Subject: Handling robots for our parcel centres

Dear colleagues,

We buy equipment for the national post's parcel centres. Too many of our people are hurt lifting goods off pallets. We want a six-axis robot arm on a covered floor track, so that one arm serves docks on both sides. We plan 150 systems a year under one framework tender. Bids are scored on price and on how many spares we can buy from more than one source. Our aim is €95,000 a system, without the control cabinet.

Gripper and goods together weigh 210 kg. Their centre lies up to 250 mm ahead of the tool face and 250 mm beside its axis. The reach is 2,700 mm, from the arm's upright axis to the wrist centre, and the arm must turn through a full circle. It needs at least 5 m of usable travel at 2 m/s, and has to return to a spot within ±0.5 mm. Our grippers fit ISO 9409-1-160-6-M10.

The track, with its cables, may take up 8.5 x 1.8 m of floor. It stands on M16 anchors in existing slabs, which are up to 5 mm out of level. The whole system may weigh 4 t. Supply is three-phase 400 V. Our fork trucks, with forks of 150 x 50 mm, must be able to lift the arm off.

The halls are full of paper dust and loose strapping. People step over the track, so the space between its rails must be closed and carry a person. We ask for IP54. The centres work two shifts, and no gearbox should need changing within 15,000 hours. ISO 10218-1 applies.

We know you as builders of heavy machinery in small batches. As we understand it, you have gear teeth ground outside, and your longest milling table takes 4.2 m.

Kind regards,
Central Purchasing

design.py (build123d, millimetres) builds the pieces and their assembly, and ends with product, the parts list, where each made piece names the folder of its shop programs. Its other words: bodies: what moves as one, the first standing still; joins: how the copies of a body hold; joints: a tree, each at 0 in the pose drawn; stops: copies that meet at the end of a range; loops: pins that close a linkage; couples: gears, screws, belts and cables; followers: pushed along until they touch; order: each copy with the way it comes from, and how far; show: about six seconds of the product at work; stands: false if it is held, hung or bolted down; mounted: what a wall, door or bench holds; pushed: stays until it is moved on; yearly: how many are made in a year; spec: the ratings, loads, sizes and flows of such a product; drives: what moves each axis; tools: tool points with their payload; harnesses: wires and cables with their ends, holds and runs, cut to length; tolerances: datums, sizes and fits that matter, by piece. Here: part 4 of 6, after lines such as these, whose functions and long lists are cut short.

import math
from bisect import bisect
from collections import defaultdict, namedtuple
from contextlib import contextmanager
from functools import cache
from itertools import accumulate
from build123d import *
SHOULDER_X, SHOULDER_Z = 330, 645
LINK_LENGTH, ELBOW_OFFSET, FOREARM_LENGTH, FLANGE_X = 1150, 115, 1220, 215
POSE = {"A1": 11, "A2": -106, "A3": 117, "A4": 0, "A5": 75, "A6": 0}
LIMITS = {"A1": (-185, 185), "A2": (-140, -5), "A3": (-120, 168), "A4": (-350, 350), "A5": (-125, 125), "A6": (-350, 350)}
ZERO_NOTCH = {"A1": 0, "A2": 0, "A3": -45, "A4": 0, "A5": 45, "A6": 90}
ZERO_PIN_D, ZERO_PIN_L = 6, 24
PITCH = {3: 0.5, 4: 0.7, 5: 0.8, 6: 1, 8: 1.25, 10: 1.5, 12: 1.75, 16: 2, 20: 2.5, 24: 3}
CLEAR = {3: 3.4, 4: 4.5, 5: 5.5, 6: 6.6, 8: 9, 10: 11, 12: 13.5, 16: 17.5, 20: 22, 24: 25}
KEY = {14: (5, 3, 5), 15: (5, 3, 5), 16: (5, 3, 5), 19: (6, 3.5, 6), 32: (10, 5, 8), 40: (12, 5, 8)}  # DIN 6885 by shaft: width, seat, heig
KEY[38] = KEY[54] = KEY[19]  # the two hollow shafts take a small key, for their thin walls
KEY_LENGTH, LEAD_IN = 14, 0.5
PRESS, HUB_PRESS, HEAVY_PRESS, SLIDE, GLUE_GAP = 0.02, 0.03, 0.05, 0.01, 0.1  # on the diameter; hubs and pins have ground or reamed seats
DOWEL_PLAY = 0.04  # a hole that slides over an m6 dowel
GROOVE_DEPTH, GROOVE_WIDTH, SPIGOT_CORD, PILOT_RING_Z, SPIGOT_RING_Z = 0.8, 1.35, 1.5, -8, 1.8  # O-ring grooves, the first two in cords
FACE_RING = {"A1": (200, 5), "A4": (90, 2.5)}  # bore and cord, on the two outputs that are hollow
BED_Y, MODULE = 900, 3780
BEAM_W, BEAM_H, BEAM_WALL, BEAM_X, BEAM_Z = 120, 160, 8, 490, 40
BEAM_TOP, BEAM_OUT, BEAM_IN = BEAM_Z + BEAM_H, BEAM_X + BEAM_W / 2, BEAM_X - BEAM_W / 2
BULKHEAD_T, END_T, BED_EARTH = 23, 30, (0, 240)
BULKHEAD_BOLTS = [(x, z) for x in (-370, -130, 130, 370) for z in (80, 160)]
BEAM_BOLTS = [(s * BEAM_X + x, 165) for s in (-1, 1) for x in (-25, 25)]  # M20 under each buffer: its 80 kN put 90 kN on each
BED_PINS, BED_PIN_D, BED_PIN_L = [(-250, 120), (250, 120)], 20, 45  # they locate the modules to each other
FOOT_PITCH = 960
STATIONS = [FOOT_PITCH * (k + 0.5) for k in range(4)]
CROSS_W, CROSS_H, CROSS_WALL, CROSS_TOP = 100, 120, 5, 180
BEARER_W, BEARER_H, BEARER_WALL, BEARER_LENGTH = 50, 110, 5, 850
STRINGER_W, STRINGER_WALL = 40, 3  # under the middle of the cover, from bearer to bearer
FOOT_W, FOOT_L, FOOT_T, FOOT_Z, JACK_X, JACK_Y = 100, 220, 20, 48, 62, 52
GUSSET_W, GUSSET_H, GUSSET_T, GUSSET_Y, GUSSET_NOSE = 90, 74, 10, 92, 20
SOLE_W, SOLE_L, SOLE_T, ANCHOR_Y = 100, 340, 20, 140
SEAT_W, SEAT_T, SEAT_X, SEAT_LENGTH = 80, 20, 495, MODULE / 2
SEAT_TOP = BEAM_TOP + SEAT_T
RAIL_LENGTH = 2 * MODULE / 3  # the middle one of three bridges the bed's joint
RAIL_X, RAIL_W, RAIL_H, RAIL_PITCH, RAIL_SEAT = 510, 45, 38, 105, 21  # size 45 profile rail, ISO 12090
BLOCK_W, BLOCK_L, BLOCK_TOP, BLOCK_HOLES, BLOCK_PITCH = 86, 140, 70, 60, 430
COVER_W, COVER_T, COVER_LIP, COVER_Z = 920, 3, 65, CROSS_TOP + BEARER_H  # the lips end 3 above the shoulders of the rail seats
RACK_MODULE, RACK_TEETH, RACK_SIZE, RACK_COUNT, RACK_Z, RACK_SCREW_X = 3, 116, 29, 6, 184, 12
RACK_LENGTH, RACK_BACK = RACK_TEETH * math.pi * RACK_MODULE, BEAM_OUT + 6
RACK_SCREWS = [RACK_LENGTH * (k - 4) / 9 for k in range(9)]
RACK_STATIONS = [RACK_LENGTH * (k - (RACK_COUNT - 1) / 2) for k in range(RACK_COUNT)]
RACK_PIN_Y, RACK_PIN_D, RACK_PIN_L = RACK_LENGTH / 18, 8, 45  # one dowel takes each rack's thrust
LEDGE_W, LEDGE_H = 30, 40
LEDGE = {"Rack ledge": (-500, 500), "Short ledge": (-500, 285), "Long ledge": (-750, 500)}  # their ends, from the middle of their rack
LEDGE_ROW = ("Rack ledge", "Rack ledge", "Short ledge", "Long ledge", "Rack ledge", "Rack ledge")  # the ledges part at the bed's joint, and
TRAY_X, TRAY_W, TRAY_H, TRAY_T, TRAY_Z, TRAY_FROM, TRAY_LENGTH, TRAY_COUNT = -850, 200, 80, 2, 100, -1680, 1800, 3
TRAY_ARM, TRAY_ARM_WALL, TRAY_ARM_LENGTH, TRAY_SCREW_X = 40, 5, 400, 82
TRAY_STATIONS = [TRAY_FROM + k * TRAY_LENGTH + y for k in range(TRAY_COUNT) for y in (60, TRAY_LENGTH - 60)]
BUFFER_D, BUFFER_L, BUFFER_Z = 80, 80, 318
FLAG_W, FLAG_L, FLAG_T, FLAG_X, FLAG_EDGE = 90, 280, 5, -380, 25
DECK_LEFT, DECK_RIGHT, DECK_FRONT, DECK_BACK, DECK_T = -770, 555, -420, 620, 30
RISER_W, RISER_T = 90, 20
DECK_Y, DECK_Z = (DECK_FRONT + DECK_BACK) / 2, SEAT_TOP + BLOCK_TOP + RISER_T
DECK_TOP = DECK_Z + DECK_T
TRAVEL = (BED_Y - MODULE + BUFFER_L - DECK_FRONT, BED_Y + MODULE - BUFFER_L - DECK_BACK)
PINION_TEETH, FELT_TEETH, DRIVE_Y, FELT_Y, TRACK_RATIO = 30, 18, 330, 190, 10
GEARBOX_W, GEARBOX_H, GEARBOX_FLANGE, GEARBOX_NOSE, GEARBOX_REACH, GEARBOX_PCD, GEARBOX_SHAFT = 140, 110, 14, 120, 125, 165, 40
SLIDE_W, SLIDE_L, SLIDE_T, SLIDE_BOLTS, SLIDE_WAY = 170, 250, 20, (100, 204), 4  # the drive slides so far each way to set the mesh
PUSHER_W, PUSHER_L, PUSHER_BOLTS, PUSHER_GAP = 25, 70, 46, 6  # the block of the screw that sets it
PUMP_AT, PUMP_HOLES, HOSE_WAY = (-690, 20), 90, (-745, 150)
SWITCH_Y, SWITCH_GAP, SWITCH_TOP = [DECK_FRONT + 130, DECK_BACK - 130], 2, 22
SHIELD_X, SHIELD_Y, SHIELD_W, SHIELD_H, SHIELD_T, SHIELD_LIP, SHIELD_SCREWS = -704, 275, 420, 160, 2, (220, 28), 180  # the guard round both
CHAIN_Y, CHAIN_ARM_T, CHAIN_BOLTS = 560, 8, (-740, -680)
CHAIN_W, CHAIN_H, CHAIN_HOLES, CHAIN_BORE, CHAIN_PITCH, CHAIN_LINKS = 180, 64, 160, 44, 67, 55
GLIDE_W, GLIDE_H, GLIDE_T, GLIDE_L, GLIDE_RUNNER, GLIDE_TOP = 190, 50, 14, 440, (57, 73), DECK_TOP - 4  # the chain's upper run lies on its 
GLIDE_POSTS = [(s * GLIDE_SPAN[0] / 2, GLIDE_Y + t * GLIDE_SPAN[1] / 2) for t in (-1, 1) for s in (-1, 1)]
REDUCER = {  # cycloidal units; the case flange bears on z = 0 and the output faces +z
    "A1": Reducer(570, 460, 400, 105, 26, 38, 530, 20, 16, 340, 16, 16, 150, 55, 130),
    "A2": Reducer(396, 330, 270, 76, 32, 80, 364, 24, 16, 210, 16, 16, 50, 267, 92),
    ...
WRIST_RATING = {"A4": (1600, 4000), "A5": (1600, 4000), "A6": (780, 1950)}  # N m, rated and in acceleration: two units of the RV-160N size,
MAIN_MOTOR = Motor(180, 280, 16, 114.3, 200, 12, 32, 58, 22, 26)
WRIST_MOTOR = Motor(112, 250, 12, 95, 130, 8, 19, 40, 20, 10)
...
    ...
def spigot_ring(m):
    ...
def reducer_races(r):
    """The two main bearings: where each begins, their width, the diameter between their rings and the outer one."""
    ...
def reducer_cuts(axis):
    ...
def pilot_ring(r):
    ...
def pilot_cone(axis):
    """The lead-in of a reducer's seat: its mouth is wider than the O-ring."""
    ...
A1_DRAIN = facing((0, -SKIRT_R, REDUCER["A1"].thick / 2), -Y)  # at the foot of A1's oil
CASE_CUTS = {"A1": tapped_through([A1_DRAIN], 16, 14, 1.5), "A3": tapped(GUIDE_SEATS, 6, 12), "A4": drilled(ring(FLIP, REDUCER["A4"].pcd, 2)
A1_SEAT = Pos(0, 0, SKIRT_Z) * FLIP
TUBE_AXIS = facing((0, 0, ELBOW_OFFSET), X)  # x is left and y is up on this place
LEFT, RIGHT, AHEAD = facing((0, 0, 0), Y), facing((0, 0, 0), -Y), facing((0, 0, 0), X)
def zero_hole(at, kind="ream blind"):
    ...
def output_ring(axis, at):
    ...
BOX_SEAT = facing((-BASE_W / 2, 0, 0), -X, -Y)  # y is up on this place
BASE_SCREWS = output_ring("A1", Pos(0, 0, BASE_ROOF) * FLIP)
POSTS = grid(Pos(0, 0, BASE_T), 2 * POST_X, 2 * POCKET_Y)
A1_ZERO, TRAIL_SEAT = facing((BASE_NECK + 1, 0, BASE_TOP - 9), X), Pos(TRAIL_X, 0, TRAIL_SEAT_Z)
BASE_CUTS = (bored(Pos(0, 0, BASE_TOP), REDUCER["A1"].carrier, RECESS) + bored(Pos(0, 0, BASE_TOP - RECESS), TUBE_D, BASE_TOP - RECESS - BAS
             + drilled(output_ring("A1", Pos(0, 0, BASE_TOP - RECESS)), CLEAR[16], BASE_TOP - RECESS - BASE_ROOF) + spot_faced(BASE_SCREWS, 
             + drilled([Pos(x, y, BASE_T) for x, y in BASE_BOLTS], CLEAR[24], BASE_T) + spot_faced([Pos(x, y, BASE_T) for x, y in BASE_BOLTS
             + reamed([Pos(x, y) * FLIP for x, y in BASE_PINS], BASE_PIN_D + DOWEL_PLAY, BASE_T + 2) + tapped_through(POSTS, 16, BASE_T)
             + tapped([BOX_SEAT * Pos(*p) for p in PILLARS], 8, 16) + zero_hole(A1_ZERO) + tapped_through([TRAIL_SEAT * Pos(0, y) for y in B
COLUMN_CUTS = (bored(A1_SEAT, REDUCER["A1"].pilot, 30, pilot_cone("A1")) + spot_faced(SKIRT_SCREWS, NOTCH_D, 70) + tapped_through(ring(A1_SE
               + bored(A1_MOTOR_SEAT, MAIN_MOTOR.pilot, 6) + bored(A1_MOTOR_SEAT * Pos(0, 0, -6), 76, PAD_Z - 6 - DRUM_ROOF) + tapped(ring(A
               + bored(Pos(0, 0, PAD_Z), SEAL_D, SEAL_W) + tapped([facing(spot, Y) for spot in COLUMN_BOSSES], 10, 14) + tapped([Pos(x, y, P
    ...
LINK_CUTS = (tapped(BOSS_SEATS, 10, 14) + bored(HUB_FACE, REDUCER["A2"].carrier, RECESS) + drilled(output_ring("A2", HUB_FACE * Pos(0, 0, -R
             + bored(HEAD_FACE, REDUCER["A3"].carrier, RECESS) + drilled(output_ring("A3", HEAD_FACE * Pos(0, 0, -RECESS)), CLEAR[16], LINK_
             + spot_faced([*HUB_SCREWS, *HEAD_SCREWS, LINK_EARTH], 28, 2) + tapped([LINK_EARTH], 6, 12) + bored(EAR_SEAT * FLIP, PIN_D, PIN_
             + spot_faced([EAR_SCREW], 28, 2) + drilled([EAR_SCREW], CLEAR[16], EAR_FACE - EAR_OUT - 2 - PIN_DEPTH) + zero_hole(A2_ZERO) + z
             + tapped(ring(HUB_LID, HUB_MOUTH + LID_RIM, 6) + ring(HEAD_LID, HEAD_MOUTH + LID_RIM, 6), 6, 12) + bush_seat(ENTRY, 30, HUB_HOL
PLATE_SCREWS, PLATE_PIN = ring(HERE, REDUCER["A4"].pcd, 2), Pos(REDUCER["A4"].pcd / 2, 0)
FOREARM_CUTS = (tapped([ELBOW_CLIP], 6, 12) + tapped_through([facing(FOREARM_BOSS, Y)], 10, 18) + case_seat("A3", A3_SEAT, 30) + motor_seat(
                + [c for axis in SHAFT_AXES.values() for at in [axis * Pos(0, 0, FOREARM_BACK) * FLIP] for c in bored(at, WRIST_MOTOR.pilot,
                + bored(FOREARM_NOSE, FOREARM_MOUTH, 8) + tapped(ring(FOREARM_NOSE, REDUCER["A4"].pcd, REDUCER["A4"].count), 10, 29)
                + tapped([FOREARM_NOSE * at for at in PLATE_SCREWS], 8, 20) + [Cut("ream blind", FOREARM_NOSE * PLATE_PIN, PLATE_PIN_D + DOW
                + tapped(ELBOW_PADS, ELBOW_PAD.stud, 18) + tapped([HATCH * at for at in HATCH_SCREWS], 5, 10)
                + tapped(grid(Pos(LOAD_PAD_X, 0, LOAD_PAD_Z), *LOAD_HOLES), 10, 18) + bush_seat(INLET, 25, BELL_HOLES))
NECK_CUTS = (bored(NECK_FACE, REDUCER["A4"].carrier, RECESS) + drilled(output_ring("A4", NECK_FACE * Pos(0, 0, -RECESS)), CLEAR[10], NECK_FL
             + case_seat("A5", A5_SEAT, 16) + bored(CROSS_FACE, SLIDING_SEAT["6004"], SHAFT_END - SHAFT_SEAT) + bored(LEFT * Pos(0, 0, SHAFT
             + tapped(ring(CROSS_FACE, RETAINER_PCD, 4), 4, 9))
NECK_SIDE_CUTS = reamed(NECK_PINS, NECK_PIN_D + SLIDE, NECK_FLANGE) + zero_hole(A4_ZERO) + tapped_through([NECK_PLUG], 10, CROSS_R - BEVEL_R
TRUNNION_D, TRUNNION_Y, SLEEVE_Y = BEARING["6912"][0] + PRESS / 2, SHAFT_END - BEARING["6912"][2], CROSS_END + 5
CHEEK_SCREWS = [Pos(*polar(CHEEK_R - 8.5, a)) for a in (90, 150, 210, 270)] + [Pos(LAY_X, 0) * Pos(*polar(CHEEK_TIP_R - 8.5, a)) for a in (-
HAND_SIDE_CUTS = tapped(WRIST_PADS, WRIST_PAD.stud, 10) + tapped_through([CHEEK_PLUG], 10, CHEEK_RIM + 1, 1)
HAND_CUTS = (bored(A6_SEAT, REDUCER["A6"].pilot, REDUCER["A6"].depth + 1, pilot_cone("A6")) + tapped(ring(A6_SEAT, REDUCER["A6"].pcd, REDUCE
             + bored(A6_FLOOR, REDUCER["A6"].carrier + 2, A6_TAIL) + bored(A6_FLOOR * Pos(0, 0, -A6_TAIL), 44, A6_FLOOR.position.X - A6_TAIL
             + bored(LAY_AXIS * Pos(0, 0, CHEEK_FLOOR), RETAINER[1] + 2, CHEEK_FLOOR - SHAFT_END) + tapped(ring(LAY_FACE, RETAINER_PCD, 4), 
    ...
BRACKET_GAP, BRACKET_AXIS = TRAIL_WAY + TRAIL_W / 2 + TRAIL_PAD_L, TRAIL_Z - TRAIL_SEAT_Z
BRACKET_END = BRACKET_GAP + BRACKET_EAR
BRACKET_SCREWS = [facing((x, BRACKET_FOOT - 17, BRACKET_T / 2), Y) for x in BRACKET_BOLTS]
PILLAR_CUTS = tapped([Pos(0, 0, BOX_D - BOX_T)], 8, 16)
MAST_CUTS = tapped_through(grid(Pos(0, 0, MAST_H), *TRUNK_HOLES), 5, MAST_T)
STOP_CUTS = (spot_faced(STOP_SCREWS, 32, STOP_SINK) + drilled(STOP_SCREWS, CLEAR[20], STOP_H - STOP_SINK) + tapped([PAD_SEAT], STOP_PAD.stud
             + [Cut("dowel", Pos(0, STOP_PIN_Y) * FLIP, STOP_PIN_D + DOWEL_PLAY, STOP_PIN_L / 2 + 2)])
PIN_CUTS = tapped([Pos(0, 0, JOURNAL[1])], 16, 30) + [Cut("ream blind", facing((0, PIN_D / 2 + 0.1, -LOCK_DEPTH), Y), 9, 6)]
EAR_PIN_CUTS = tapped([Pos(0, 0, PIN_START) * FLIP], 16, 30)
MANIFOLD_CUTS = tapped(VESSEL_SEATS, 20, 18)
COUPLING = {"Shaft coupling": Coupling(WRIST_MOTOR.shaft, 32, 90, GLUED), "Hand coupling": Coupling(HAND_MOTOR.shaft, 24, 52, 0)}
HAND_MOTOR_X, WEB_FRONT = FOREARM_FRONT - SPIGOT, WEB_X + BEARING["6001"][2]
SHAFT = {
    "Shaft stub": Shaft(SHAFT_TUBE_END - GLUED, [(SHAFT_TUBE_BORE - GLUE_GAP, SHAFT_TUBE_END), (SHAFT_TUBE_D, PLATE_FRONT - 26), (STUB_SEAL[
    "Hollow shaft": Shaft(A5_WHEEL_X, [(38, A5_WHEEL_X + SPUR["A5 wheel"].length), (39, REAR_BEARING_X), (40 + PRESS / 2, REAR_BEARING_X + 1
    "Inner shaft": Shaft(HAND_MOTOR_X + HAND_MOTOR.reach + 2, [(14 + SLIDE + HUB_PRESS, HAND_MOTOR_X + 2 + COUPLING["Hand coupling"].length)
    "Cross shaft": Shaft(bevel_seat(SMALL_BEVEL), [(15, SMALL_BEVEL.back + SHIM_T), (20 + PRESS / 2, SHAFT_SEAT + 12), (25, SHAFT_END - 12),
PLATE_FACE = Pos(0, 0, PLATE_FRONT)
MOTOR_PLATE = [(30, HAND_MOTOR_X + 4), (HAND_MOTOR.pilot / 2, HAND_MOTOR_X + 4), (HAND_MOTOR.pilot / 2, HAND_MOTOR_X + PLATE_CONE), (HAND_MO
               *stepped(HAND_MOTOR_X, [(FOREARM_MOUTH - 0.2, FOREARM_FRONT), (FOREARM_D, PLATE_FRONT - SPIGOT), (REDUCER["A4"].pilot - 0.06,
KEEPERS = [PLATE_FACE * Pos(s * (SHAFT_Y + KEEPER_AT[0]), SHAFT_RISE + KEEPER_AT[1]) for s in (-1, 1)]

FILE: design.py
PLATE_RIM, PLATE_SINK = PLATE_FRONT - SPIGOT - FOREARM_FRONT, 9
PLATE_SEATS = [PLATE_FACE * Pos(0, 0, -SPIGOT - PLATE_SINK) * at for at in PLATE_SCREWS]
PLATE_CUTS = (tapped(KEEPERS, 5, 12) + [c for s in (-1, 1) for at in [PLATE_FACE * Pos(s * SHAFT_Y, SHAFT_RISE)] for c in bored(at, HOUSING["6004"], 12) + bored(at * Pos(0, 0, -12), STUB_SEAL[1], PLATE_FRONT - 12 - HAND_MOTOR_X)]
              + drilled(ring(PLATE_FACE * Pos(0, 0, -SPIGOT), REDUCER["A4"].pcd, REDUCER["A4"].count), CLEAR[10], PLATE_RIM)
              + spot_faced(PLATE_SEATS, 15, PLATE_SINK) + drilled(PLATE_SEATS, CLEAR[8], PLATE_RIM - PLATE_SINK) + reamed([PLATE_FACE * Pos(0, 0, -SPIGOT) * PLATE_PIN], PLATE_PIN_D - HUB_PRESS, PLATE_RIM)
              + tapped(ring(Pos(0, 0, HAND_MOTOR_X) * FLIP, HAND_MOTOR.pcd, 4), 6, 11))


def make_motor_plate():
    with BuildPart() as part:
        revolve(*half(MOTOR_PLATE))
        holes(PLATE_CUTS)
    return part.part


WRIST_HOUSING = [*sleeve(REDUCER["A4"].pilot, FOREARM_D, PLATE_FRONT - SPIGOT, A4_FACE, 1)[:4], (FOREARM_D / 2, A4_FACE - 30), (REDUCER["A4"].flange / 2, A4_FACE - 20), *sleeve(REDUCER["A4"].pilot, REDUCER["A4"].flange, 0, A4_FACE, 1)[4:6],
                 (REDUCER["A4"].pilot / 2 + flare(pilot_cone("A4")), A4_FACE), (REDUCER["A4"].pilot / 2, A4_FACE - pilot_cone("A4")),
                 (REDUCER["A4"].pilot / 2, WEB_FRONT), (WEB_BORE / 2, WEB_FRONT), (WEB_BORE / 2, WEB_X), (REDUCER["A4"].pilot / 2, WEB_X)]
WEB_CUTS = ([c for s in (-1, 1) for c in bored(Pos(s * SHAFT_Y, SHAFT_RISE, WEB_X) * FLIP, SLIDING_SEAT["6001"], WEB_FRONT - WEB_X + 1)]
            + drilled(ring(Pos(0, 0, WEB_X) * FLIP, REDUCER["A4"].pilot - WEB_DRAIN_D - 2, 2), WEB_DRAIN_D, WEB_FRONT - WEB_X))  # the oil passes the web at top and bottom
HOUSING_PLUGS = [facing((0, s * FOREARM_D / 2, A4_WHEEL_X), s * Y) for s in (-1, 1)]
HOUSING_CUTS = (drilled(ring(Pos(0, 0, A4_FACE), REDUCER["A4"].pcd, REDUCER["A4"].count), CLEAR[10], A4_FACE - PLATE_FRONT + SPIGOT) + tapped([Pos(0, 0, A4_FACE) * at for at in PLATE_SCREWS], 6, 14)
                + [Cut("ream blind", PLATE_FACE * Pos(0, 0, -SPIGOT) * PLATE_PIN * FLIP, PLATE_PIN_D + DOWEL_PLAY, 12)] + tapped_through(HOUSING_PLUGS, 10, (FOREARM_D - REDUCER["A4"].pilot) / 2 + 1, 1))


def make_wrist_housing():
    with BuildPart() as part:
        revolve(*half(WRIST_HOUSING))
        holes(WEB_CUTS + HOUSING_CUTS)
    return part.part


GEAR_COVER_SCREWS = [at * Pos(0, 0, CHEEK_LID_T - 6) for at in CHEEK_SCREWS]
COVER_PLUGS = [Pos(x, y, CHEEK_LID_T) for x, y in ((-30, -45), (LAY_X + 20, 35))]
GEAR_COVER_CUTS = spot_faced(GEAR_COVER_SCREWS, 9.5, 6) + drilled(GEAR_COVER_SCREWS, CLEAR[5], CHEEK_LID_T - 6) + tapped_through(COVER_PLUGS, 10, CHEEK_LID_T, 1)


def make_gear_cover():
    with BuildPart() as part:
        extrude(pear(CHEEK_R, CHEEK_TIP_R, LAY_X), CHEEK_LID_T)
        chamfer(part.edges().group_by(Axis.Z)[-1], COVER_EDGE)
        holes(GEAR_COVER_CUTS)
    return part.part


YOKE_CAP = stepped(-CAP_DEPTH, [(YOKE_MOUTH - 0.3, 0), (YOKE_MOUTH + 10, CAP_T)])
CAP_CUTS = drilled([Pos(0, 0, CAP_T)], CLEAR[6], CAP_DEPTH + CAP_T)


def make_yoke_cap():
    with BuildPart() as part:
        revolve(*half(YOKE_CAP))
        holes(CAP_CUTS)
    return part.part


FLANGE_WEB = FLANGE_X - A6_FACE - REDUCER["A6"].length
TOOL_FLANGE = [(0, -FLANGE_WEB), (REDUCER["A6"].carrier / 2, -FLANGE_WEB), (REDUCER["A6"].carrier / 2, -FLANGE_WEB - RECESS), (REDUCER["A6"].pilot / 2 + 2, -FLANGE_WEB - RECESS), (REDUCER["A6"].pilot / 2 + 2, -FLANGE_T),
               (FLANGE_D / 2 - 6, -FLANGE_T), (FLANGE_D / 2, 6 - FLANGE_T), (FLANGE_D / 2, -4), (FLANGE_D / 2 - 4, 0), (TOOL_BORE / 2 + LEAD_IN, 0), (TOOL_BORE / 2, -LEAD_IN), (TOOL_BORE / 2, -TOOL_RECESS), (0, -TOOL_RECESS)]
TOOL_FLANGE = [(max(r, FLANGE_HOLE / 2), z) for r, z in TOOL_FLANGE]
FLANGE_SCREWS = output_ring("A6", Pos(0, 0, -FLANGE_SINK))
A6_ZERO = Pos(*polar((REDUCER["A6"].flange + ZERO_PIN_D) / 2 + 1, ZERO_NOTCH["A6"]), -FLANGE_T) * FLIP
FLANGE_CUTS = (spot_faced(FLANGE_SCREWS, 15, FLANGE_SINK) + drilled(FLANGE_SCREWS, CLEAR[8], FLANGE_WEB - FLANGE_SINK) + tapped(ring(HERE, TOOL_PCD, 6), 10, 15) + [Cut("dowel", Pos(TOOL_PCD / 2, 0), 10, 12)])


def make_tool_flange():
    with BuildPart() as part:  # its face is z = 0
        revolve(*half(TOOL_FLANGE))
        holes(FLANGE_CUTS + zero_hole(A6_ZERO))
    return part.part


# ======== What each piece is ========

ORANGE, BLACK, GREY, PALE = "#f9650f paint", "#151517 paint", "#9aa1a8 paint", "#b9bdbd paint"
S235, S355, DC01, IRON, A356, AL6061, GEAR_STEEL, SHAFT_STEEL = "mild steel S235", "structural steel S355", "steel DC01", "ductile iron", "aluminium A356", "aluminium 6061-T6", "case-hardening steel 16MnCr5", "alloy steel 42CrMo4"
pieces = {}


def point(at, *offset):
    return [round(v, 3) for v in (at * Pos(*offset) if offset else at).position]


def way(at, local=Z):
    return [round(v, 6) for v in (Location((0, 0, 0), at.orientation) * Pos(local)).position]


def female(cuts):
    return [{"male": False, "d": c.d, "pitch": c.fine or PITCH[c.d], "from": point(c.at), "to": point(c.at, 0, 0, -c.depth)} for c in cuts if c.kind.startswith("tap")]


def male(d, start, end, pitch=None):
    return [{"male": True, "d": d, "pitch": pitch or PITCH[d], "from": [0, 0, start], "to": [0, 0, end]}]


def made(name, material, finish, cuts=()):
    pieces[name] = {"folder": name.lower().replace(" ", "_"), "material": material, "finish": finish}
    if threads := female(cuts):
        pieces[name]["threads"] = threads


def bought(name, what, finish=None, material=None, grams=None, threads=None, **more):
    pieces[name] = {"bought": what, **{k: v for k, v in dict(finish=finish, material=material, grams=grams, threads=threads).items() if v}, **more}


for name, cuts in {"Beam": (), "Cross member": (), "Cover bearer": BEARER_CUTS, "Cover stringer": (), "Tray arm": TRAY_ARM_CUTS, **{name: ledge_cuts(name) for name in LEDGE}, "Foot": FOOT_CUTS,
                   "Gusset": (), "Floor plate": SOLE_CUTS, "Limit flag": (), "Chain arm": CHAIN_ARM_CUTS, "Glide post": GLIDE_POST_CUTS}.items():
    made(name, S235, BLACK, cuts)
made("End plate", S355, BLACK, END_PLATE_CUTS)
made("Cable mast", S235, PALE, MAST_CUTS)
made("Bulkhead", S355, BLACK, BULKHEAD_CUTS)
made("Rail seat", S235, "steel", SEAT_CUTS)
made("Cover", S235, "#1e1c1d paint")
made("Chain tray", DC01, BLACK)
made("Riser", S235, GREY, RISER_CUTS)
made("Deck", S355, GREY, DECK_CUTS)
made("Drive slide", S355, GREY, SLIDE_CUTS)
made("Jack block", S235, GREY, PUSHER_CUTS)
made("Pinion guard", DC01, BLACK)
made("Felt stud", "free-cutting steel 11SMnPb30", "blackened steel", FELT_STUD_CUTS)

made("Base", IRON, "#262426 paint", BASE_CUTS)
for name in ("Fork pocket", "Pocket carrier", "Pocket post"):
    made(name, S235, PALE)
made("Cable tube", "steel C45", "blackened steel")
made("Connector box", DC01, "#262426 paint")
made("Box lid", DC01, GREY)
made("Resolver board", "FR4", "green plastic")
made("Column", IRON, ORANGE, COLUMN_CUTS)
made("Stop block", S235, ORANGE, STOP_CUTS)
made("Stop bracket", S355, "#262426 paint")
made("Trailing stop", SHAFT_STEEL, "blackened steel")
made("Balancer pin", SHAFT_STEEL, "blackened steel", PIN_CUTS)
made("Ear pin", SHAFT_STEEL, "blackened steel", EAR_PIN_CUTS)
made("Link arm", IRON, ORANGE, LINK_CUTS)
made("Shoulder lid", DC01, ORANGE)
made("Elbow lid", DC01, ORANGE)
made("Forearm", A356, ORANGE, FOREARM_CUTS)  # solution treated and aged to T6
made("Hatch lid", DC01, ORANGE)
made("Cable guide", "PA12", "#f9650f plastic")
made("Motor guard", "PA12", "black plastic")
made("Motor plate", AL6061, ORANGE, PLATE_CUTS)
made("Wrist housing", AL6061, ORANGE, HOUSING_CUTS)
made("Wrist neck", IRON, ORANGE, NECK_CUTS + NECK_SIDE_CUTS)
made("Hand housing", IRON, ORANGE, HAND_CUTS + HAND_SIDE_CUTS)
made("Wrist yoke", IRON, ORANGE)
made("Yoke cap", AL6061, ORANGE)
made("Gear cover", AL6061, ORANGE, GEAR_COVER_CUTS)
made("Bearing retainer", DC01, "steel")
made("Spring seat", "steel C45", "steel")
made("Tool flange", "steel C45", "blackened steel", FLANGE_CUTS)
for name in (*SPUR, "Idler gear"):
    made(name, GEAR_STEEL, "steel")
for name in (*SHAFT, *COUPLING, "Idler pin"):
    made(name, SHAFT_STEEL, "steel")

GUIDE, GEARBOX, BALANCER = "profile rail guide, size 45", "planetary gearbox 10:1, size 140, 450 N m", "hydraulic counterbalance cylinder 63/36 x 320, 250 bar, with PTFE-lined eyes"
bought("Rail", f"{GUIDE}, rail of {RAIL_LENGTH:g}", "#3b3c40 steel", "bearing steel 100Cr6", 10.4 * RAIL_LENGTH)
bought("Guide block", GUIDE + ", high block with wipers", "#3b3c40 steel", "bearing steel 100Cr6", 3200, female(BLOCK_CUTS))
bought("Rack", f"hardened and ground rack, module 3, 29 x 29, a matched set of {RACK_COUNT} lengths of {RACK_TEETH} teeth", "steel", "steel C45", 6300 * RACK_COUNT)
bought("End buffer", f"polyurethane buffer {BUFFER_D} x {BUFFER_L} with M12 stud, 2.9 kJ", "black rubber", "TPU", 500, male(12, 0, -18))
for name, pad, grams in (("Stop pad", STOP_PAD, 90), ("Elbow pad", ELBOW_PAD, 55), ("Wrist pad", WRIST_PAD, 25)):
    bought(name, f"polyurethane buffer {pad.d} x {pad.length} with M{pad.stud} stud", "black rubber", "TPU", grams, male(pad.stud, 0, -pad.reach))
bought("Ring buffer", f"polyurethane ring buffer {TRAIL_PAD_BORE} x {TRAIL_PAD_D} x {TRAIL_PAD_L}", "black rubber", "TPU", 30)
bought("Stop bar", f"hardened and ground shaft {TRAIL_BAR} h6 x {2 * BRACKET_END:g}", "steel", "hardened shaft steel", 1560)
for name, d, length in (("Stop pin", STOP_PIN_D, STOP_PIN_L), ("Plate pin", PLATE_PIN_D, PLATE_PIN_L), ("Zero pin", ZERO_PIN_D, ZERO_PIN_L)):
    bought(name, f"ISO2338 {d}x{length}")
bought("Dog screw", "set screw with dog point ISO 4028 M12 x 40", "blackened steel", SHAFT_STEEL, 30, male(12, 0, -34))
bought("Eye washer", "hardened shaft end washer {} x {} x {}".format(*EYE_WASHER), "blackened steel", "steel C45", 175)
bought("Taper plug", "taper oil plug DIN 906 M10 x 1", "blackened steel", S235, 4, male(10, 0, -8, 1))
bought("Idler spacer", "ground spacer ring 12 x 25 x 8", "steel", "steel C45", 23)
bought("Small shim", "shim ring DIN 988, 15 x 21, 0.3 to 0.7 as measured", "steel", "spring steel", 0.67)
bought("Large shim", "shim ring 38 x 50 with keyway, 0.3 to 0.7 as measured", "steel", "spring steel", 3.1)
bought("Bearing shim", f"shim ring {STACK_BORE + 2} x {STACK_D}, 0.6 to 1.4 as measured", "steel", "spring steel", 7.6)
bought("Nose spacer", "spacer ring 15 x 18, ground to 2.8 to 3.3 as measured", "steel", "steel C45", 1.8)
bought("Wave spring", f"bearing preload wave spring for a 68 bore, {SPRING_WAVES} waves, free height 5.5, 250 N at {SPRING_H}", "steel", "spring steel", 5, flexible=True)
bought("Seal sleeve", f"hardened inner ring {BEARING['6912'][0]} x {CHEEK_SEAL[0]} x {TRUNNION_Y - SLEEVE_Y}, 60 HRC, plunge-ground for a lip seal", "steel", "bearing steel 100Cr6", 80)
bought("Neck pin", f"hardened dowel pin ISO 8734 {NECK_PIN_D} x {NECK_PIN_L}", "steel", "bearing steel 100Cr6", 18)
bought("Neck washer", "hardened small washer ISO 7092 M10", ORANGE, "steel C45", 2)
for name, size, grams in (("Cheek seal", CHEEK_SEAL, 18), ("Stub seal", STUB_SEAL, 7)):
    bought(name, "radial lip seal {} x {} x {}, FKM".format(*size), "black rubber", "rubber FKM", grams)
bought("Gearbox case", GEARBOX, "steel", "steel C45", 11000, female(GEARBOX_CUTS))
bought("Gearbox output", GEARBOX, "steel", SHAFT_STEEL, 4800, female(GEARBOX_SHAFT_CUTS))
bought("Gearbox input", GEARBOX, "steel", SHAFT_STEEL, 750)
bought("Felt pinion", "felt lubricating pinion, module 3, 18 teeth", "#c9c2ad plastic", "felt", 30)
bought("Oil pump", "battery-driven oil dispenser, 250 ml", "black plastic", "PA6", 650)
bought("Limit switch", "inductive switch M12, 24 V, normally closed, 4 mm", "steel", "brass C360", 40, male(12, SWITCH_TOP, -SWITCH_REACH, 1))
bought("Switch nut", "ISO4035 M12x1")
CHAIN = f"energy chain 52 x 122, radius 125, {CHAIN_LINKS} links of {CHAIN_PITCH}, self-supporting over 2.7 m with 3 kg/m, with two end brackets and strain reliefs"
bought("Chain end", CHAIN, "black plastic", "PA6-GF30", 500)
bought("Energy chain", CHAIN, "black plastic", "PA6-GF30", 7400)
bought("Glide bar", f"PE glide bar for energy chains, {GLIDE_W} x {GLIDE_H} x {GLIDE_L}, with two ramped runners", "black plastic", "HDPE", 1450)
for name, bore in CLIP.items():
    bought(name, f"P-clip DIN 3016 for {bore} mm", "zinc steel", DC01, bore)
bought("Base pin", f"ISO2338 {BASE_PIN_D}x50")
bought("Sword pin", f"flat-sided dowel pin {BASE_PIN_D} x 50, hardened and ground m6, head to DIN 6321 C", "steel", "bearing steel 100Cr6", 100)
bought("Bed pin", f"ISO2338 {BED_PIN_D}x{BED_PIN_L}")
bought("Rack pin", f"ISO2338 {RACK_PIN_D}x{RACK_PIN_L}")
bought("Slide washer", "ISO7089 M12")
bought("Nut M10", "ISO4032 M10", "blackened steel")
bought("Yoke pin", f"hardened dowel pin ISO 8734 {YOKE_PIN_D} x {YOKE_PIN_L}", "steel", "bearing steel 100Cr6", 55)
bought("Base washer", "ISO7089 M24")
bought("Guard washer", "ISO7089 M6")
bought("Earth washer", "ISO7089 M8")
bought("Motor washer", "hardened small washer ISO 7092 M12", "blackened steel", "steel C45", 3)
bought("Nut M16", "ISO4032 M16", "blackened steel")
bought("Nut M20", "ISO4032 M20", "blackened steel")
bought("Nut M6", "ISO4032 M6")
bought("Nut M5", "ISO4032 M5")
bought("Nut M4", "ISO4032 M4")
bought("Shaft washer", "hardened shaft end washer 17 x 50 x 8", "blackened steel", "steel C45", 109)
bought("Large washer", "large washer ISO 7094 M5", "zinc steel", S235, 3)
bought("Standoff", f"STANDOFF M3x{BOARD_LIFT}")
bought("Lid pillar", "hexagon spacer M8 x 158, male and female", "zinc steel", S235, 180, female(PILLAR_CUTS) + male(8, 0, -14))
bought("Power socket", "heavy-duty bulkhead socket 24 B with six modules: three of 4 x 40 A and two of 6 x 16 A at 500 V, one of 12 x 10 A for the brakes", "#8d9196 paint", "aluminium A380", 380)
for name, poles in SOCKET_POLES.items():
    bought(name, f"M23 signal socket, {poles} poles, for an M20 hole", "steel", "zinc", 60, male(ROUND_SOCKET_D, 0, -12, 1.5))
bought("Socket nut", "lock nut M20 x 1.5 for sockets", "steel", "brass C360", 7, [{"male": False, "d": ROUND_SOCKET_D, "pitch": 1.5, "from": [0, 0, 0], "to": [0, 0, 5]}])
BANDS = {"Trunk grommet": "Trunk band", "Arm grommet": "Arm band", "Bell mouth": "Bell band"}
for name, kind, size, finish, material, grams in (("Trunk grommet", "cable grommet", TRUNK_GRIP, "black rubber", "rubber NBR", 75), ("Arm grommet", "cable grommet", ARM_GRIP, "black rubber", "rubber NBR", 75),
                                                  ("Bell mouth", "bell-mouth cable bush", ARM_GRIP, "#f9650f plastic", "TPU", 220)):
    unit = "split {} {} / {}, with a steel-cored flange and a worm-drive band".format(kind, *size)
    bought(name, unit, finish, material, grams)
    bought(BANDS[name], unit, "steel", "stainless steel 304", 20)
bought("Outlet grommet", "long split cable grommet {} / {}".format(*OUTLET_GRIP), "black rubber", "rubber NBR", 130)
bought("Hose grommet", "grommet 4 / 12", "black rubber", "rubber NBR", 3)
bought("Lid seal", f"self-adhesive EPDM foam strip {FOAM_W} x {FOAM_T}", "black rubber", "foam", 5)
bought("Shaft tube", f"high-modulus carbon-fibre tube {SHAFT_TUBE_D} x {SHAFT_TUBE_BORE}, cut to length", "black plastic", "carbon fibre", 205)
bought("Oil plug", "magnetic oil plug DIN 908 M16 x 1.5 with sealing ring", "zinc steel", S235, 25, male(16, 0, -12, 1.5))
bought("Tube seal", f"radial lip seal {TUBE_D} x {SEAL_D} x {SEAL_W}, NBR", "black rubber", "rubber NBR", 60)
bought("Balancer barrel", BALANCER, BLACK, "steel C45", 15000, female(MANIFOLD_CUTS))
bought("Balancer rod", BALANCER, "chrome", SHAFT_STEEL, 5600)
bought("Accumulator", "nitrogen accumulator 0.9 l, 250 bar", BLACK, SHAFT_STEEL, 4500, male(20, 0, -16))  # precharged to 100 bar; the oil stands at 103 bar with the link arm upright, and 160 with it down
for size, b, grams in (("Large", BIG_BEVEL, 260), ("Small", SMALL_BEVEL, 70)):
    for name, hand in (("mitre gear", "right"), ("left mitre gear", "left")):
        bought(f"{size} {name}", f"hardened spiral bevel gear, module {b.module}, {b.teeth} teeth, {SPIRAL} degrees {hand} hand, flanks ground to ISO 17485 grade 5, with ground bore and keyway", "steel", GEAR_STEEL, grams)
for wide in (5, 6):
    bought(f"Key {wide}x{wide}", f"parallel key DIN 6885 A {wide} x {wide} x {KEY_LENGTH}", "steel", "steel C45", 3)
for size, (bore, d, wide) in BEARING.items():
    for part_name, share in (("inner", 0.3), ("outer", 0.7)):
        if size == "6902":
            bought(f"Bearing {size} {part_name}", f"open ball bearing {size} C3, {bore} x {d} x {wide}", "steel", "bearing steel 100Cr6", 16 * share)
        elif bore <= 25:
            bought(f"Bearing {size} {part_name}", f"BEARING {size}")
        else:
            bought(f"Bearing {size} {part_name}", f"open ball bearing {size}, {bore} x {d} x {wide}", "steel", "bearing steel 100Cr6", 195 * share)
INPUT = {"A1": "A1 centre gear", "A2": "A2 sun shaft", "A3": "A3 sun shaft", "A4": "A4 input", "A5": "A5 input", "A6": "A6 input"}
for axis, r in REDUCER.items():
    unit = f"cycloidal reducer {r.ratio}:1, flange {r.flange}, with main bearings and lip seal" + (", on tapered rollers for 3300 N m of tilt" if axis == "A4" else "")
    if axis in WRIST_RATING:
        unit += ", rated {} N m, {} N m in acceleration".format(*WRIST_RATING[axis])
    shaft = 21 if axis == "A6" else 32  # the input's share of the unit's mass, in thousandths
    bought(f"{axis} reducer case", unit, ORANGE, GEAR_STEEL, 300 * r.kg, female(CASE_CUTS.get(axis, ())))
    bought(f"{axis} reducer carrier", unit, "steel", GEAR_STEEL, (662 - shaft) * r.kg, female(reducer_cuts(axis)))
    bought(f"{axis} main bearing", unit, "steel", "bearing steel 100Cr6", 18 * r.kg)
    bought(f"{axis} output seal", unit, "black rubber", "rubber NBR", 2 * r.kg)
    bought(INPUT[axis], unit, "steel", GEAR_STEEL, shaft * r.kg)
# The windings suit the axes' top speeds on 400 V: 370 V at A5's 6880 rpm, 344 V at A6's 5683. The main motor has buried magnets, and its amplifier
# weakens the field above 2400 rpm: it keeps its 6.5 kW, which is 12 N m, at A1's 5133.
# As on any servo axis, rated torque is for holding and slow work, and top speed for short moves.
MOTORS = {size: (m, f"AC servo motor 400 V {rating}, with 24 V brake, resolver and shaft seal; M23 power 1 U, 2 V, PE, 4 and 5 brake, 6 W; M23 signal, 9 poles") for size, m, rating in (
    ("Main", MAIN_MOTOR, "6.5 kW from 2400 to 5300 rpm, interior magnets for field weakening, 26 N m and 14 A at stall"),
    ("Wrist", WRIST_MOTOR, "2.9 kW, 8 N m and 9 A at stall, 0.89 N m/A, 7200 rpm at most"),
    ("Hand", HAND_MOTOR, "2 kW, 6 N m and 6 A at stall, 1 N m/A, 6000 rpm at most"))}
for size, (m, unit) in MOTORS.items():
    for part_name, finish, material, share in (("case", "#1b1c20 paint", "aluminium A380", 200), ("rotor", "steel", SHAFT_STEEL, 250), ("winding", "copper", "copper", 400), ("brake", "blackened steel", S235, 120), ("resolver", "steel", S235, 30)):
        bought(f"{size} motor {part_name}", unit, finish, material, share * m.kg)
pieces["Upright motor case"] = pieces["Main motor case"]  # the same motor with its sockets turned upward

# ======== Where each copy sits, in the order of assembly ========
# Cap screws are of class 12.9 and bolts 10.9. All go in with a medium thread locker, but for the earth screws, which bear on bare metal.
# A1 to A3 each run in oil. The wrist is one oil bath, through its open bearings; its flat joints and the hatch take a flange sealant, which is not drawn

places, bodies, joins, joints, couples, drives = defaultdict(list), defaultdict(list), [], [], [], []
steps = [[]]
SCREWS = {"Cap screw": "ISO4762", "Painted screw": "ISO4762", "Button screw": "ISO7380", "Hex bolt": "ISO4017"}
PAINTED = ("Painted screw", ORANGE)  # their heads take the arm's paint


def copy_of(name, at, on):
    places[name].append(at)
    bodies[on].append(f"{name}-{len(places[name])}")
    return bodies[on][-1]


def step(copies, toward=None, travel=0):
    """toward: the side that they come from, or several straight moves from their place outward."""
    steps[-1].append({"put": list(copies), **({} if not toward else {"path": toward} if isinstance(toward[0], list) else {"from": toward, "travel": travel})})


def fit(name, at, on, toward=None, travel=60, **joined):
    """One copy comes in from a side; joined names what it is welded or pressed to."""
    copy = copy_of(name, at, on)
    step([copy], toward, travel)
    joins.extend([copy, other, how] for how, others in joined.items() for other in ([others] if isinstance(others, str) else others))
    return copy


def fit_all(name, spots, on, travel, **joined):
    """Like copies that come in along their own z."""
    copies = [copy_of(name, at, on) for at in spots]
    step(copies, way(spots[0]), travel)
    joins.extend([copy, other, how] for how, other in joined.items() for copy in copies)
    return copies


def screw(spots, d, length, on, kind="Cap screw", finish="blackened steel", singly=False):
    bought(name := f"{kind} M{d}x{length}", f"{SCREWS[kind]} M{d}x{length}", finish)
    return [copy for some in ([[at] for at in spots] if singly else [spots]) for copy in fit_all(name, some, on, length + 60)]


@contextmanager
def on_the_bench(name, toward=None, travel=0):
    steps.append([])
    yield
    inner = steps.pop()
    steps[-1].append({"group": name, "steps": inner})
    step(["@" + name], toward, travel)


def hinge(name, on, at, moves=None, **more):
    joints.append({"name": name, "type": "hinge", "on": on, "moves": moves or name, "at": point(at), "axis": way(at), **more})


def axis_joint(axis, on, moves, at):
    hinge(axis, on, at, moves, range=[limit - POSE[axis] for limit in LIMITS[axis]])


def couple(follows, drive, ratio, follower, driver, **more):
    couples.append({"follows": follows, "drive": drive, "ratio": ratio, "between": [follower, driver], **more})


def meshed(driver, driver_teeth, at, teeth, contact):
    """Turns the place of a gear until its teeth fit those of the driver at a point of contact; also gives its turns for one of the driver's."""
    angles, tangents = [], []
    for gear in (driver, at):
        local = (gear.inverse() * Pos(contact)).position
        angles.append(math.degrees(math.atan2(local.Y, local.X)))
        tangents.append(Vector(way(gear)).cross(Vector(contact) - gear.position))
    sense = math.copysign(1, tangents[0].dot(tangents[1]))
    return at * Rot(0, 0, angles[1] - (sense * angles[0] * driver_teeth + 180) / teeth), sense * driver_teeth / teeth


def fit_o_ring(bore, cord, at, on, travel):
    bought(name := f"O-ring {bore:g}x{cord:g}", f"ORING {bore:g}x{cord:g}", material="rubber NBR")
    fit_all(name, [at], on, travel)


def fit_motor(size, at, on, turns_with, length, shaft=None, case=None, sealed=True, pinion=None):
    """A motor with four screws of this length; shaft: the place of its rotor, if the key stands elsewhere."""
    m = MOTORS[size][0]
    with on_the_bench(f"motor of {turns_with}", way(at, -Z), m.length):
        parts = [copy_of(case or f"{size} motor case", at, on), copy_of(f"{size} motor rotor", shaft or at, turns_with)]
        step(parts + [copy_of(f"{size} motor {what}", at * Pos(0, 0, z), on) for what, (z, _) in motor_stations(m).items()])
        if sealed:
            fit_o_ring(*spigot_ring(m), at * Pos(0, 0, SPIGOT_RING_Z), on, m.reach + 10)
        if pinion:
            fit_all(pinion, [shaft * Pos(0, 0, 2)], turns_with, m.reach + 10, press=parts[1])
    seats = ring(at * Pos(0, 0, -m.flange) * FLIP, m.pcd, 4)
    if m == MAIN_MOTOR:
        fit_all("Motor washer", seats, on, 20)
        seats = [seat * Pos(0, 0, MOTOR_WASHER[2]) for seat in seats]
    screw(seats, m.screw, length, on)
    return parts


def fit_reducer(axis, at, case_on, carrier_on, toward, travel, output=None, shaft=None, gear=None, shim=None):
    """output, shaft: the places of its carrier and its input, if they are turned; gear: the name and place of a gear on its input."""
    r = REDUCER[axis]
    with on_the_bench(f"{axis} reducer", toward, travel):
        parts = [copy_of(f"{axis} reducer case", at, case_on), copy_of(f"{axis} reducer carrier", output or at, carrier_on), copy_of(INPUT[axis], shaft or at, f"{axis} input")]
        parts += [copy_of(f"{axis} main bearing", at * Pos(0, 0, z), case_on) for z in reducer_races(r)[0]]
        step(parts + [copy_of(f"{axis} output seal", at * Pos(0, 0, r.length - RECESS - 9), case_on)])
        fit_o_ring(*pilot_ring(r), at * Pos(0, 0, PILOT_RING_Z) * FLIP, case_on, r.depth + 50)
        if axis in FACE_RING:
            bore, cord = FACE_RING[axis]
            fit_o_ring(bore, cord, at * Pos(0, 0, r.length + (0.5 - GROOVE_DEPTH) * cord), carrier_on, 20)
        if shim:
            fit(*shim, f"{axis} input", way(at, -Z))
        if gear:
            fit(*gear, f"{axis} input", way(at, -Z), press=parts[2])
    hinge(f"{axis} input", case_on, at)
    couple(f"{axis} input", axis, r.ratio, parts[2], parts[1], unit=True)
    return parts[2]


def screw_case(axis, at, length, on):
    r = REDUCER[axis]
    screw(ring(at * Pos(0, 0, r.thick), r.pcd, r.count), r.screw, length, on, *(PAINTED if axis != "A1" else ()), singly=axis == "A4")


def fit_bearing(size, at, shaft, turns_with, housing, on, toward, travel=60):
    """housing: what its outer ring is pressed into, if it doesn't slide in."""
    rings = [copy_of(f"Bearing {size} inner", at, turns_with), copy_of(f"Bearing {size} outer", at, on)]
    step(rings, toward, travel)
    joins.extend([ring, seat, "press"] for ring, seat in zip(rings, (shaft, housing)) if seat)


def fit_key(name, k, at, on):
    d, z = SHAFT[name].keys[k]
    fit_all(f"Key {KEY[d][0]}x{KEY[d][2]}", [at * key_place(d, z)], on, 8, press=f"{name}-{len(places[name])}")


def fit_zero_pin(at, on, link):
    fit_all("Zero pin", [at * Pos(0, 0, -ZERO_PIN_L / 2)], on, 20, press=link)


def fit_bush(name, at, spans, on, travel=30, length=16):
    """Its band is drawn tight once the cables are laid and their loops set."""
    step([copy_of(name, at, on), copy_of(BANDS[name], at * Pos(0, 0, BUSH_T + 1), on)], way(at), travel)
    screw(grid(at * Pos(0, 0, BUSH_T), *spans), 5, length, on)


def drive(joint, motor, rated, peak, speed, **more):
    drives.append({"joint": joint, "by": motor, "rated": rated, "peak": peak, "speed": speed, "brake": True, **more})


BED_AT, DECK_AT = Pos(0, BED_Y), Pos(0, 0, DECK_Z)
BASE_AT = DECK_AT * ON_DECK
COLUMN_AT = BASE_AT * Rot(0, 0, -POSE["A1"])
LINK_AT = COLUMN_AT * Pos(SHOULDER_X, 0, SHOULDER_Z) * Rot(0, POSE["A2"] + 90, 0)
FOREARM_AT = LINK_AT * Pos(0, 0, LINK_LENGTH) * Rot(0, POSE["A3"] - 90, 0)
NECK_AT = FOREARM_AT * Pos(FOREARM_LENGTH, 0, ELBOW_OFFSET)
HAND_AT = NECK_AT * Rot(0, POSE["A5"], 0)

BOX_AT, TUBE_AT, FLANGE_AT = BASE_AT * BOX_SEAT, FOREARM_AT * TUBE_AXIS, HAND_AT * AHEAD * Pos(0, 0, FLANGE_X)
UP, DOWN, ACROSS = [0, 0, 1], [0, 0, -1], Rot(0, 0, 90)
RACK_MIDDLE = DRIVE_Y + sum(TRAVEL) / 2
RACK_Y = [RACK_MIDDLE + y for y in RACK_STATIONS]

# ---- The bed: two MIG-welded modules, bolted end to end, on levelling feet. The weld beads are not drawn
# Each module is welded complete and stress-relieved; then its rail and rack seats, shoulders and end faces are cut in one set-up on a gantry mill.
feet, ledges = [], []
for number, module in enumerate((BED_AT * Rot(0, 0, 180), BED_AT)):
    with on_the_bench(f"bed module {number + 1}", [0, 1, 0] if number else None, 200):
        beams = [fit("Beam", module * Pos(-BEAM_X, MODULE / 2, BEAM_Z + BEAM_H / 2), "bed")]
        members = [fit("Cross member", module * Pos(0, y, CROSS_TOP - CROSS_H / 2) * ACROSS, "bed", UP, 200, weld=beams[0]) for y in STATIONS]
        beams.append(fit("Beam", module * Pos(BEAM_X, MODULE / 2, BEAM_Z + BEAM_H / 2), "bed", way(module, X), 100, weld=members))
        for at in (facing((0, BULKHEAD_T, 0), -Y), facing((0, MODULE - BULKHEAD_T, 0), Y, -X)):
            fit("Bulkhead", module * at, "bed", UP, 200, weld=beams)
        bearers = [fit("Cover bearer", module * Pos(0, y, CROSS_TOP + BEARER_H / 2) * ACROSS, "bed", UP, 100, weld=member) for y, member in zip(STATIONS, members)]
        for k, y in enumerate(STATIONS[:-1]):
            fit("Cover stringer", module * Pos(0, y + FOOT_PITCH / 2, COVER_Z - STRINGER_W / 2), "bed", UP, 100, weld=bearers[k:k + 2])
        for s, beam in zip((-1, 1), beams):
            outward = Rot(0, 0, 90 - 90 * s)
            for k in (0.5, 1.5):
                fit("Rail seat", module * Pos(s * SEAT_X, k * SEAT_LENGTH, BEAM_TOP) * outward, "bed", UP, 120, weld=beam)
            for y in STATIONS:
                feet.append(at := module * Pos(s * BEAM_OUT, y, FOOT_Z) * outward)
                foot = fit("Foot", at, "bed", way(at, X), 120, weld=beam)
                for t in (-1, 1):
                    fit("Gusset", at * facing((0, t * GUSSET_Y + GUSSET_T / 2, FOOT_T), -Y), "bed", way(at, X), 120, weld=[foot, beam])
        for name, y in zip(LEDGE_ROW, RACK_Y):
            if (y > BED_Y) == number:
                ledges.append(fit(name, Pos(-BEAM_OUT - LEDGE_W / 2, y, RACK_Z - LEDGE_H), "bed", [-1, 0, 0], 150, weld=beams[1 - number]))
        for y in TRAY_STATIONS:
            if (y > 0) == number:
                fit("Tray arm", BED_AT * Pos(TRAY_ARM_X, y, TRAY_Z - TRAY_ARM / 2) * ACROSS, "bed", [-1, 0, 0], 150, weld=beams[1 - number])
JOINT_BOLTS = [BED_AT * facing((x, -BULKHEAD_T, z), -Y) for x, z in BULKHEAD_BOLTS]
fit_all("Bed pin", [BED_AT * facing((x, BED_PIN_L / 2, z), -Y) for x, z in BED_PINS], "bed", 60, press="Bulkhead-1")  # their holes are reamed through both modules, aligned
screw(JOINT_BOLTS, 16, 65, "bed", "Hex bolt")
fit_all("Nut M16", [at * Pos(0, 0, -2 * BULKHEAD_T) * FLIP for at in JOINT_BOLTS], "bed", 60)
soles = [copy_of("Floor plate", at * Pos(JACK_X, 0, -FOOT_Z), "bed") for at in feet]
jacks = [at * Pos(JACK_X, t * JACK_Y) for at in feet for t in (-1, 1)]
fit_all("Nut M20", [at * Pos(0, 0, FOOT_T) for at in jacks], "bed", 150)
screw([at * Pos(0, 0, SOLE_T - FOOT_Z + 80) for at in jacks], 20, 80, "bed", "Hex bolt")
step(soles, DOWN, 40)
screw([at * Pos(JACK_X, 0, FOOT_T) for at in feet], 16, 65, "bed", "Hex bolt")

# ---- Guides, racks and covers
rails = [BED_AT * Pos(s * RAIL_X, k * RAIL_LENGTH, SEAT_TOP) for s in (-1, 1) for k in (-1, 0, 1)]
for at in rails:
    fit("Rail", at, "bed", UP, 100)
screw([at * Pos(0, y, RAIL_SEAT) for at in rails for y in rail_stations(RAIL_LENGTH)], 12, 40, "bed")
fit("Rack", Pos(-RACK_BACK, RACK_MIDDLE, RACK_Z), "bed", UP, 120)
screw([Pos(-RACK_BACK - RACK_SCREW_X, y + dy, RACK_Z + RACK_SIZE - 9) for y in RACK_Y for dy in RACK_SCREWS], 8, 35, "bed")
for ledge, y in zip(ledges, RACK_Y):
    fit_all("Rack pin", [Pos(-RACK_BACK - RACK_SCREW_X, y + RACK_PIN_Y, RACK_Z + RACK_SIZE - RACK_PIN_L)], "bed", 60, press=ledge)
for k in (1, 0, -1):
    step([copy_of("Guide block", Pos(s * RAIL_X, DECK_Y + k * BLOCK_PITCH, SEAT_TOP), "carriage") for s in (-1, 1)], [0, -1, 0], MODULE)
for s, module in ((-1, BED_AT * Rot(0, 0, 180)), (1, BED_AT)):
    end = module * facing((0, MODULE + END_T, 0), -Y)
    fit("End plate", end, "bed", [0, s, 0], 60)
    screw([end * Pos(*p) * FLIP for p in BULKHEAD_BOLTS], 16, 80, "bed", "Hex bolt")
    screw([end * Pos(*p) * FLIP for p in BEAM_BOLTS], 20, 55, "bed", "Hex bolt")
    fit_all("Nut M16", [end * Pos(*p, END_T + BULKHEAD_T) for p in BULKHEAD_BOLTS], "bed", 40)
    fit_all("End buffer", [end * at for at in BUFFER_SEATS], "bed", 40)
    fit_all("Earth washer", [end * BED_EARTH_SEAT], "bed", 20)
    screw([end * BED_EARTH_SEAT * Pos(0, 0, 1.6)], 8, 12, "bed", finish="zinc steel")  # takes the site's earth conductor
    top = module * Pos(0, 0, COVER_Z + COVER_T)
    fit("Cover", top, "bed", UP, 150)
    flag = Pos(FLAG_X, BED_Y + s * max(STATIONS), COVER_Z + COVER_T) * Rot(0, 0, 90 - 90 * s)
    fit("Limit flag", flag, "bed", UP, 80)
    spots = [top * Pos(*p) for p in COVER_HOLES]
    under = [(at.position - flag.position).length < FLAG_W for at in spots]
    screw([at for at, on_flag in zip(spots, under) if not on_flag], 5, 8, "bed", "Button screw")
    screw([at * Pos(0, 0, FLAG_T) for at, on_flag in zip(spots, under) if on_flag], 5, 16, "bed", "Button screw")

# ---- The carriage and its drive
fit_all("Riser", [Pos(s * RAIL_X, DECK_Y, DECK_Z - RISER_T) for s in (-1, 1)], "carriage", 80)
with on_the_bench("deck", UP, 80):  # its pins go in while it lies on the press's table
    fit("Deck", DECK_AT, "carriage")
    for name, p in zip(("Base pin", "Sword pin"), BASE_PINS):
        fit_all(name, [BASE_AT * Pos(*p, 2 - DECK_T) * ACROSS], "carriage", 60, press="Deck-1")
screw([DECK_AT * at for at in DECK_SCREWS], 12, 55, "carriage")
joints.append({"name": "track", "type": "slide", "on": "bed", "moves": "carriage", "at": [RAIL_X, DECK_Y, SEAT_TOP + RAIL_H], "axis": [0, 1, 0], "range": list(TRAVEL)})


def on_the_rack(name, seat, teeth, gear):
    """Turns a pinion's seat until its teeth fit the rack's, and lets it roll there."""
    per_mm, y = math.degrees(2 / (RACK_MODULE * teeth)), seat.position.Y
    hinge(name, "carriage", Pos(seat.position.X, y, RACK_Z + RACK_SIZE / 2))
    couple(name, "track", -per_mm, gear, "Rack-1")
    return seat * Rot(0, 0, -per_mm * (y - RACK_Y[0]) % (360 / teeth))


SLIDE_AT, PUSHER_AT = DECK_AT * SLIDE_SEAT, DECK_AT * PUSHER_SEAT
GEARBOX_AT = SLIDE_AT * GEARBOX_SEAT
fit("Drive slide", SLIDE_AT, "carriage", UP)
fit("Jack block", PUSHER_AT, "carriage", UP)
screw(grid(PUSHER_AT * Pos(0, 0, SLIDE_T), 0, PUSHER_BOLTS), 10, 35, "carriage")
turned = on_the_rack("pinion", GEARBOX_AT, PINION_TEETH, "Track pinion-1")
with on_the_bench("track gearbox", UP, 200):
    step([copy_of("Gearbox case", GEARBOX_AT, "carriage"), copy_of("Gearbox output", turned, "pinion"), copy_of("Gearbox input", GEARBOX_AT * ACROSS, "track rotor")])
    fit("Track pinion", turned * Pos(0, 0, -GEARBOX_DROP), "pinion", DOWN, press="Gearbox output-1")
    fit_all("Shaft washer", [turned * Pos(0, 0, -GEARBOX_DROP) * FLIP], "pinion", 20)
    screw([turned * Pos(0, 0, -GEARBOX_DROP - 8) * FLIP], 16, 35, "pinion")
screw(ring(GEARBOX_AT * Pos(0, 0, GEARBOX_FLANGE), GEARBOX_PCD, 4), 10, 30, "carriage")
# The jack screw pushes the pinion toward the rack until 0.05 of backlash is left; then the slide is clamped.
fit_all("Nut M10", [PUSHER_AT * PUSHER_SCREW], "carriage", 20)
screw([PUSHER_AT * PUSHER_SCREW * Pos(0, 0, 45 - PUSHER_W - PUSHER_GAP)], 10, 45, "carriage")
fit_all("Slide washer", grid(GEARBOX_AT, *SLIDE_BOLTS), "carriage", 20)
screw(grid(GEARBOX_AT * Pos(0, 0, 2.5), *SLIDE_BOLTS), 12, 50, "carriage")
motor_at = {"track": GEARBOX_AT * Pos(0, 0, GEARBOX_H) * ACROSS * FLIP}
motors = {"track": fit_motor("Main", motor_at["track"], "carriage", "track rotor", 30, sealed=False)}
hinge("track rotor", "carriage", GEARBOX_AT * Pos(0, 0, GEARBOX_H))
couple("track rotor", "pinion", TRACK_RATIO, "Gearbox input-1", "Gearbox output-1", unit=True)
drive("track", motors["track"], 5400, 11000, 2000)
turned = on_the_rack("felt pinion", DECK_AT * FELT_SEAT, FELT_TEETH, "Felt pinion-1")
STUD_AT = DECK_AT * FELT_SEAT * Pos(0, 0, -DECK_T)
with on_the_bench("oiler", [-1, 0, 0], 80):
    fit("Felt stud", STUD_AT, "carriage")
    fit("Felt pinion", turned * Pos(0, 0, 0.2 - PINION_DROP), "felt pinion", DOWN)
    fit_all("Large washer", [turned * Pos(0, 0, -PINION_DROP) * FLIP], "carriage", 20)
    screw([turned * Pos(0, 0, -PINION_DROP - 2) * FLIP], 5, 12, "carriage")
screw([DECK_AT * FELT_SEAT], 10, 45, "carriage")
fit("Oil pump", DECK_AT * PUMP_SEAT, "carriage", UP)
screw(grid(DECK_AT * PUMP_SEAT * Pos(0, 0, 6), 0, PUMP_HOLES), 8, 20, "carriage")
for name in ("Limit switch", "Switch nut"):  # screwed in until the gap over the flag is right, and locked
    fit_all(name, [DECK_AT * at for at in SWITCH_SEATS], "carriage", 80)
SHIELD_AT = DECK_AT * SHIELD_SEAT
fit("Pinion guard", SHIELD_AT, "carriage", [-1, 0, 0], 220)  # it comes off at the end of the bed that has no tray
screw([SHIELD_AT * at * Pos(0, 0, SHIELD_T) for at in SHIELD_HOLES], 6, 10, "carriage", "Button screw")
fit_all("Hose grommet", [SHIELD_AT * HOSE_SEAT], "carriage", 30, press="Pinion guard-1")
fit_all("Hose grommet", [Pos(*HOSE_WAY, DECK_TOP)], "carriage", 30, press="Deck-1")

# ---- The energy chain
TRAY_AT = BED_AT * Pos(TRAY_X, TRAY_FROM, TRAY_Z)
for k in range(TRAY_COUNT):
    fit("Chain tray", TRAY_AT * Pos(0, k * TRAY_LENGTH), "bed", [[0, 0, 5], [-220, 0, 0]])
screw([TRAY_AT * Pos(x, y, TRAY_T) for x, y in TRAY_SCREWS], 5, 8, "bed", "Button screw")
glide_posts = [Pos(TRAY_X + x, y, TRAY_Z + TRAY_T) for x, y in GLIDE_POSTS]
with on_the_bench("glide bar", [[0, 0, 4], [0, -1100, 0]]):  # it slides in at the tray's open end, under the deck's edge
    fit("Glide bar", Pos(TRAY_X, 0, GLIDE_TOP - GLIDE_H), "bed")
    step([copy_of("Glide post", at, "bed") for at in glide_posts], DOWN, 40)
    screw([at * Pos(0, 0, GLIDE_POST_H + GLIDE_T) for at in glide_posts], 6, 25, "bed", "Button screw")
screw([at * Pos(0, 0, -TRAY_T) * FLIP for at in glide_posts], 6, 16, "bed")
CHAIN_FIXED, CHAIN_MOVING = Pos(TRAY_X, CHAIN_FIXED_Y, TRAY_Z + TRAY_T), Pos(TRAY_X, CHAIN_Y, DECK_TOP + CHAIN_ARM_T)
fit("Chain arm", Pos(0, CHAIN_Y, DECK_TOP), "carriage", UP)
screw([Pos(x, CHAIN_Y, DECK_TOP + CHAIN_ARM_T) for x in CHAIN_BOLTS], 10, 25, "carriage")
step([copy_of("Chain end", CHAIN_FIXED, "bed"), copy_of("Chain end", CHAIN_MOVING, "carriage"), copy_of("Energy chain", CHAIN_FIXED * facing((0, 0, CHAIN_H / 2), X), "carriage")], UP, 150)
screw(grid(CHAIN_FIXED * Pos(0, 0, 6), CHAIN_HOLES, 0), 6, 16, "bed")
fit_all("Nut M6", grid(CHAIN_FIXED * Pos(0, 0, -TRAY_T) * FLIP, CHAIN_HOLES, 0), "bed", 30)
screw(grid(CHAIN_MOVING * Pos(0, 0, 6), CHAIN_HOLES, 0), 6, 12, "carriage")
fit_all("Cable clip", [DECK_AT * at for at in DECK_CLIPS], "carriage", 30)
screw([DECK_AT * at * Pos(0, 0, 2 * CLIP_T) for at in DECK_CLIPS], 6, 12, "carriage", "Button screw")

# ---- The base and A1
A1_AT = COLUMN_AT * A1_SEAT
with on_the_bench("base", UP, 300):
    fit("Column", COLUMN_AT, "column")
    fit_reducer("A1", A1_AT, "column", "carriage", DOWN, 250, BASE_AT * A1_SEAT)
    screw_case("A1", A1_AT, 50, "column")
    with on_the_bench("base frame", DOWN, 300):
        fit("Base", BASE_AT, "carriage")
        fit_zero_pin(BASE_AT * A1_ZERO, "carriage", "Base-1")
        fit("Cable tube", BASE_AT * Pos(0, 0, BASE_ROOF), "carriage", UP, press="Base-1")  # home onto its collar, with retaining compound, which seals it
    screw([BASE_AT * at for at in BASE_SCREWS], 16, 55, "carriage")
for p in BASE_BOLTS:
    fit_all("Base washer", [BASE_AT * Pos(*p, BASE_T)], "carriage", 60)
screw([BASE_AT * Pos(*p, BASE_T + 4) for p in BASE_BOLTS], 24, 60, "carriage", "Hex bolt", singly=True)
fit_all("Oil plug", [A1_AT * A1_DRAIN], "column", 40)
BRACKET_AT, TRAIL_AT = BASE_AT * TRAIL_SEAT * facing((-BRACKET_T / 2, 0, 0), X), BASE_AT * facing((TRAIL_X, 0, TRAIL_Z), Y)
fit("Stop bracket", BRACKET_AT, "carriage", way(BASE_AT, -X), 100)
screw([BRACKET_AT * at for at in BRACKET_SCREWS], 16, 40, "carriage")
step([copy_of("Trailing stop", TRAIL_AT, "trailing stop"), *(copy_of("Ring buffer", TRAIL_AT * Pos(0, 0, z), "carriage") for z in (-BRACKET_GAP, BRACKET_GAP - TRAIL_PAD_L))], way(BASE_AT, -X), 100)
fit_all("Stop bar", [TRAIL_AT * Pos(0, 0, -BRACKET_END)], "carriage", 300, press="Stop bracket-1")
joins.extend([f"Ring buffer-{k}", "Stop bar-1", "press"] for k in (1, 2))
joints.append({"name": "trailing stop", "type": "slide", "on": "carriage", "moves": "trailing stop", "at": point(TRAIL_AT), "axis": way(TRAIL_AT), "range": [-TRAIL_WAY, TRAIL_WAY]})
fit_all("Pocket post", [BASE_AT * at for at in POSTS], "carriage", 60)
for s in (-1, 1):
    at = BASE_AT * Pos(0, s * POCKET_Y, BASE_T + POST_H)
    with on_the_bench(f"fork pockets {'left' if s > 0 else 'right'}", UP, 60):
        carrier = fit("Pocket carrier", at, "carriage")
        fit_all("Fork pocket", [at * Pos(t * POCKET_X, 0, CARRIER_T + POCKET_H / 2) * ACROSS for t in (-1, 1)], "carriage", 40, weld=carrier)
screw([BASE_AT * at * Pos(0, 0, POST_H + CARRIER_T) for at in POSTS], 16, 80, "carriage")
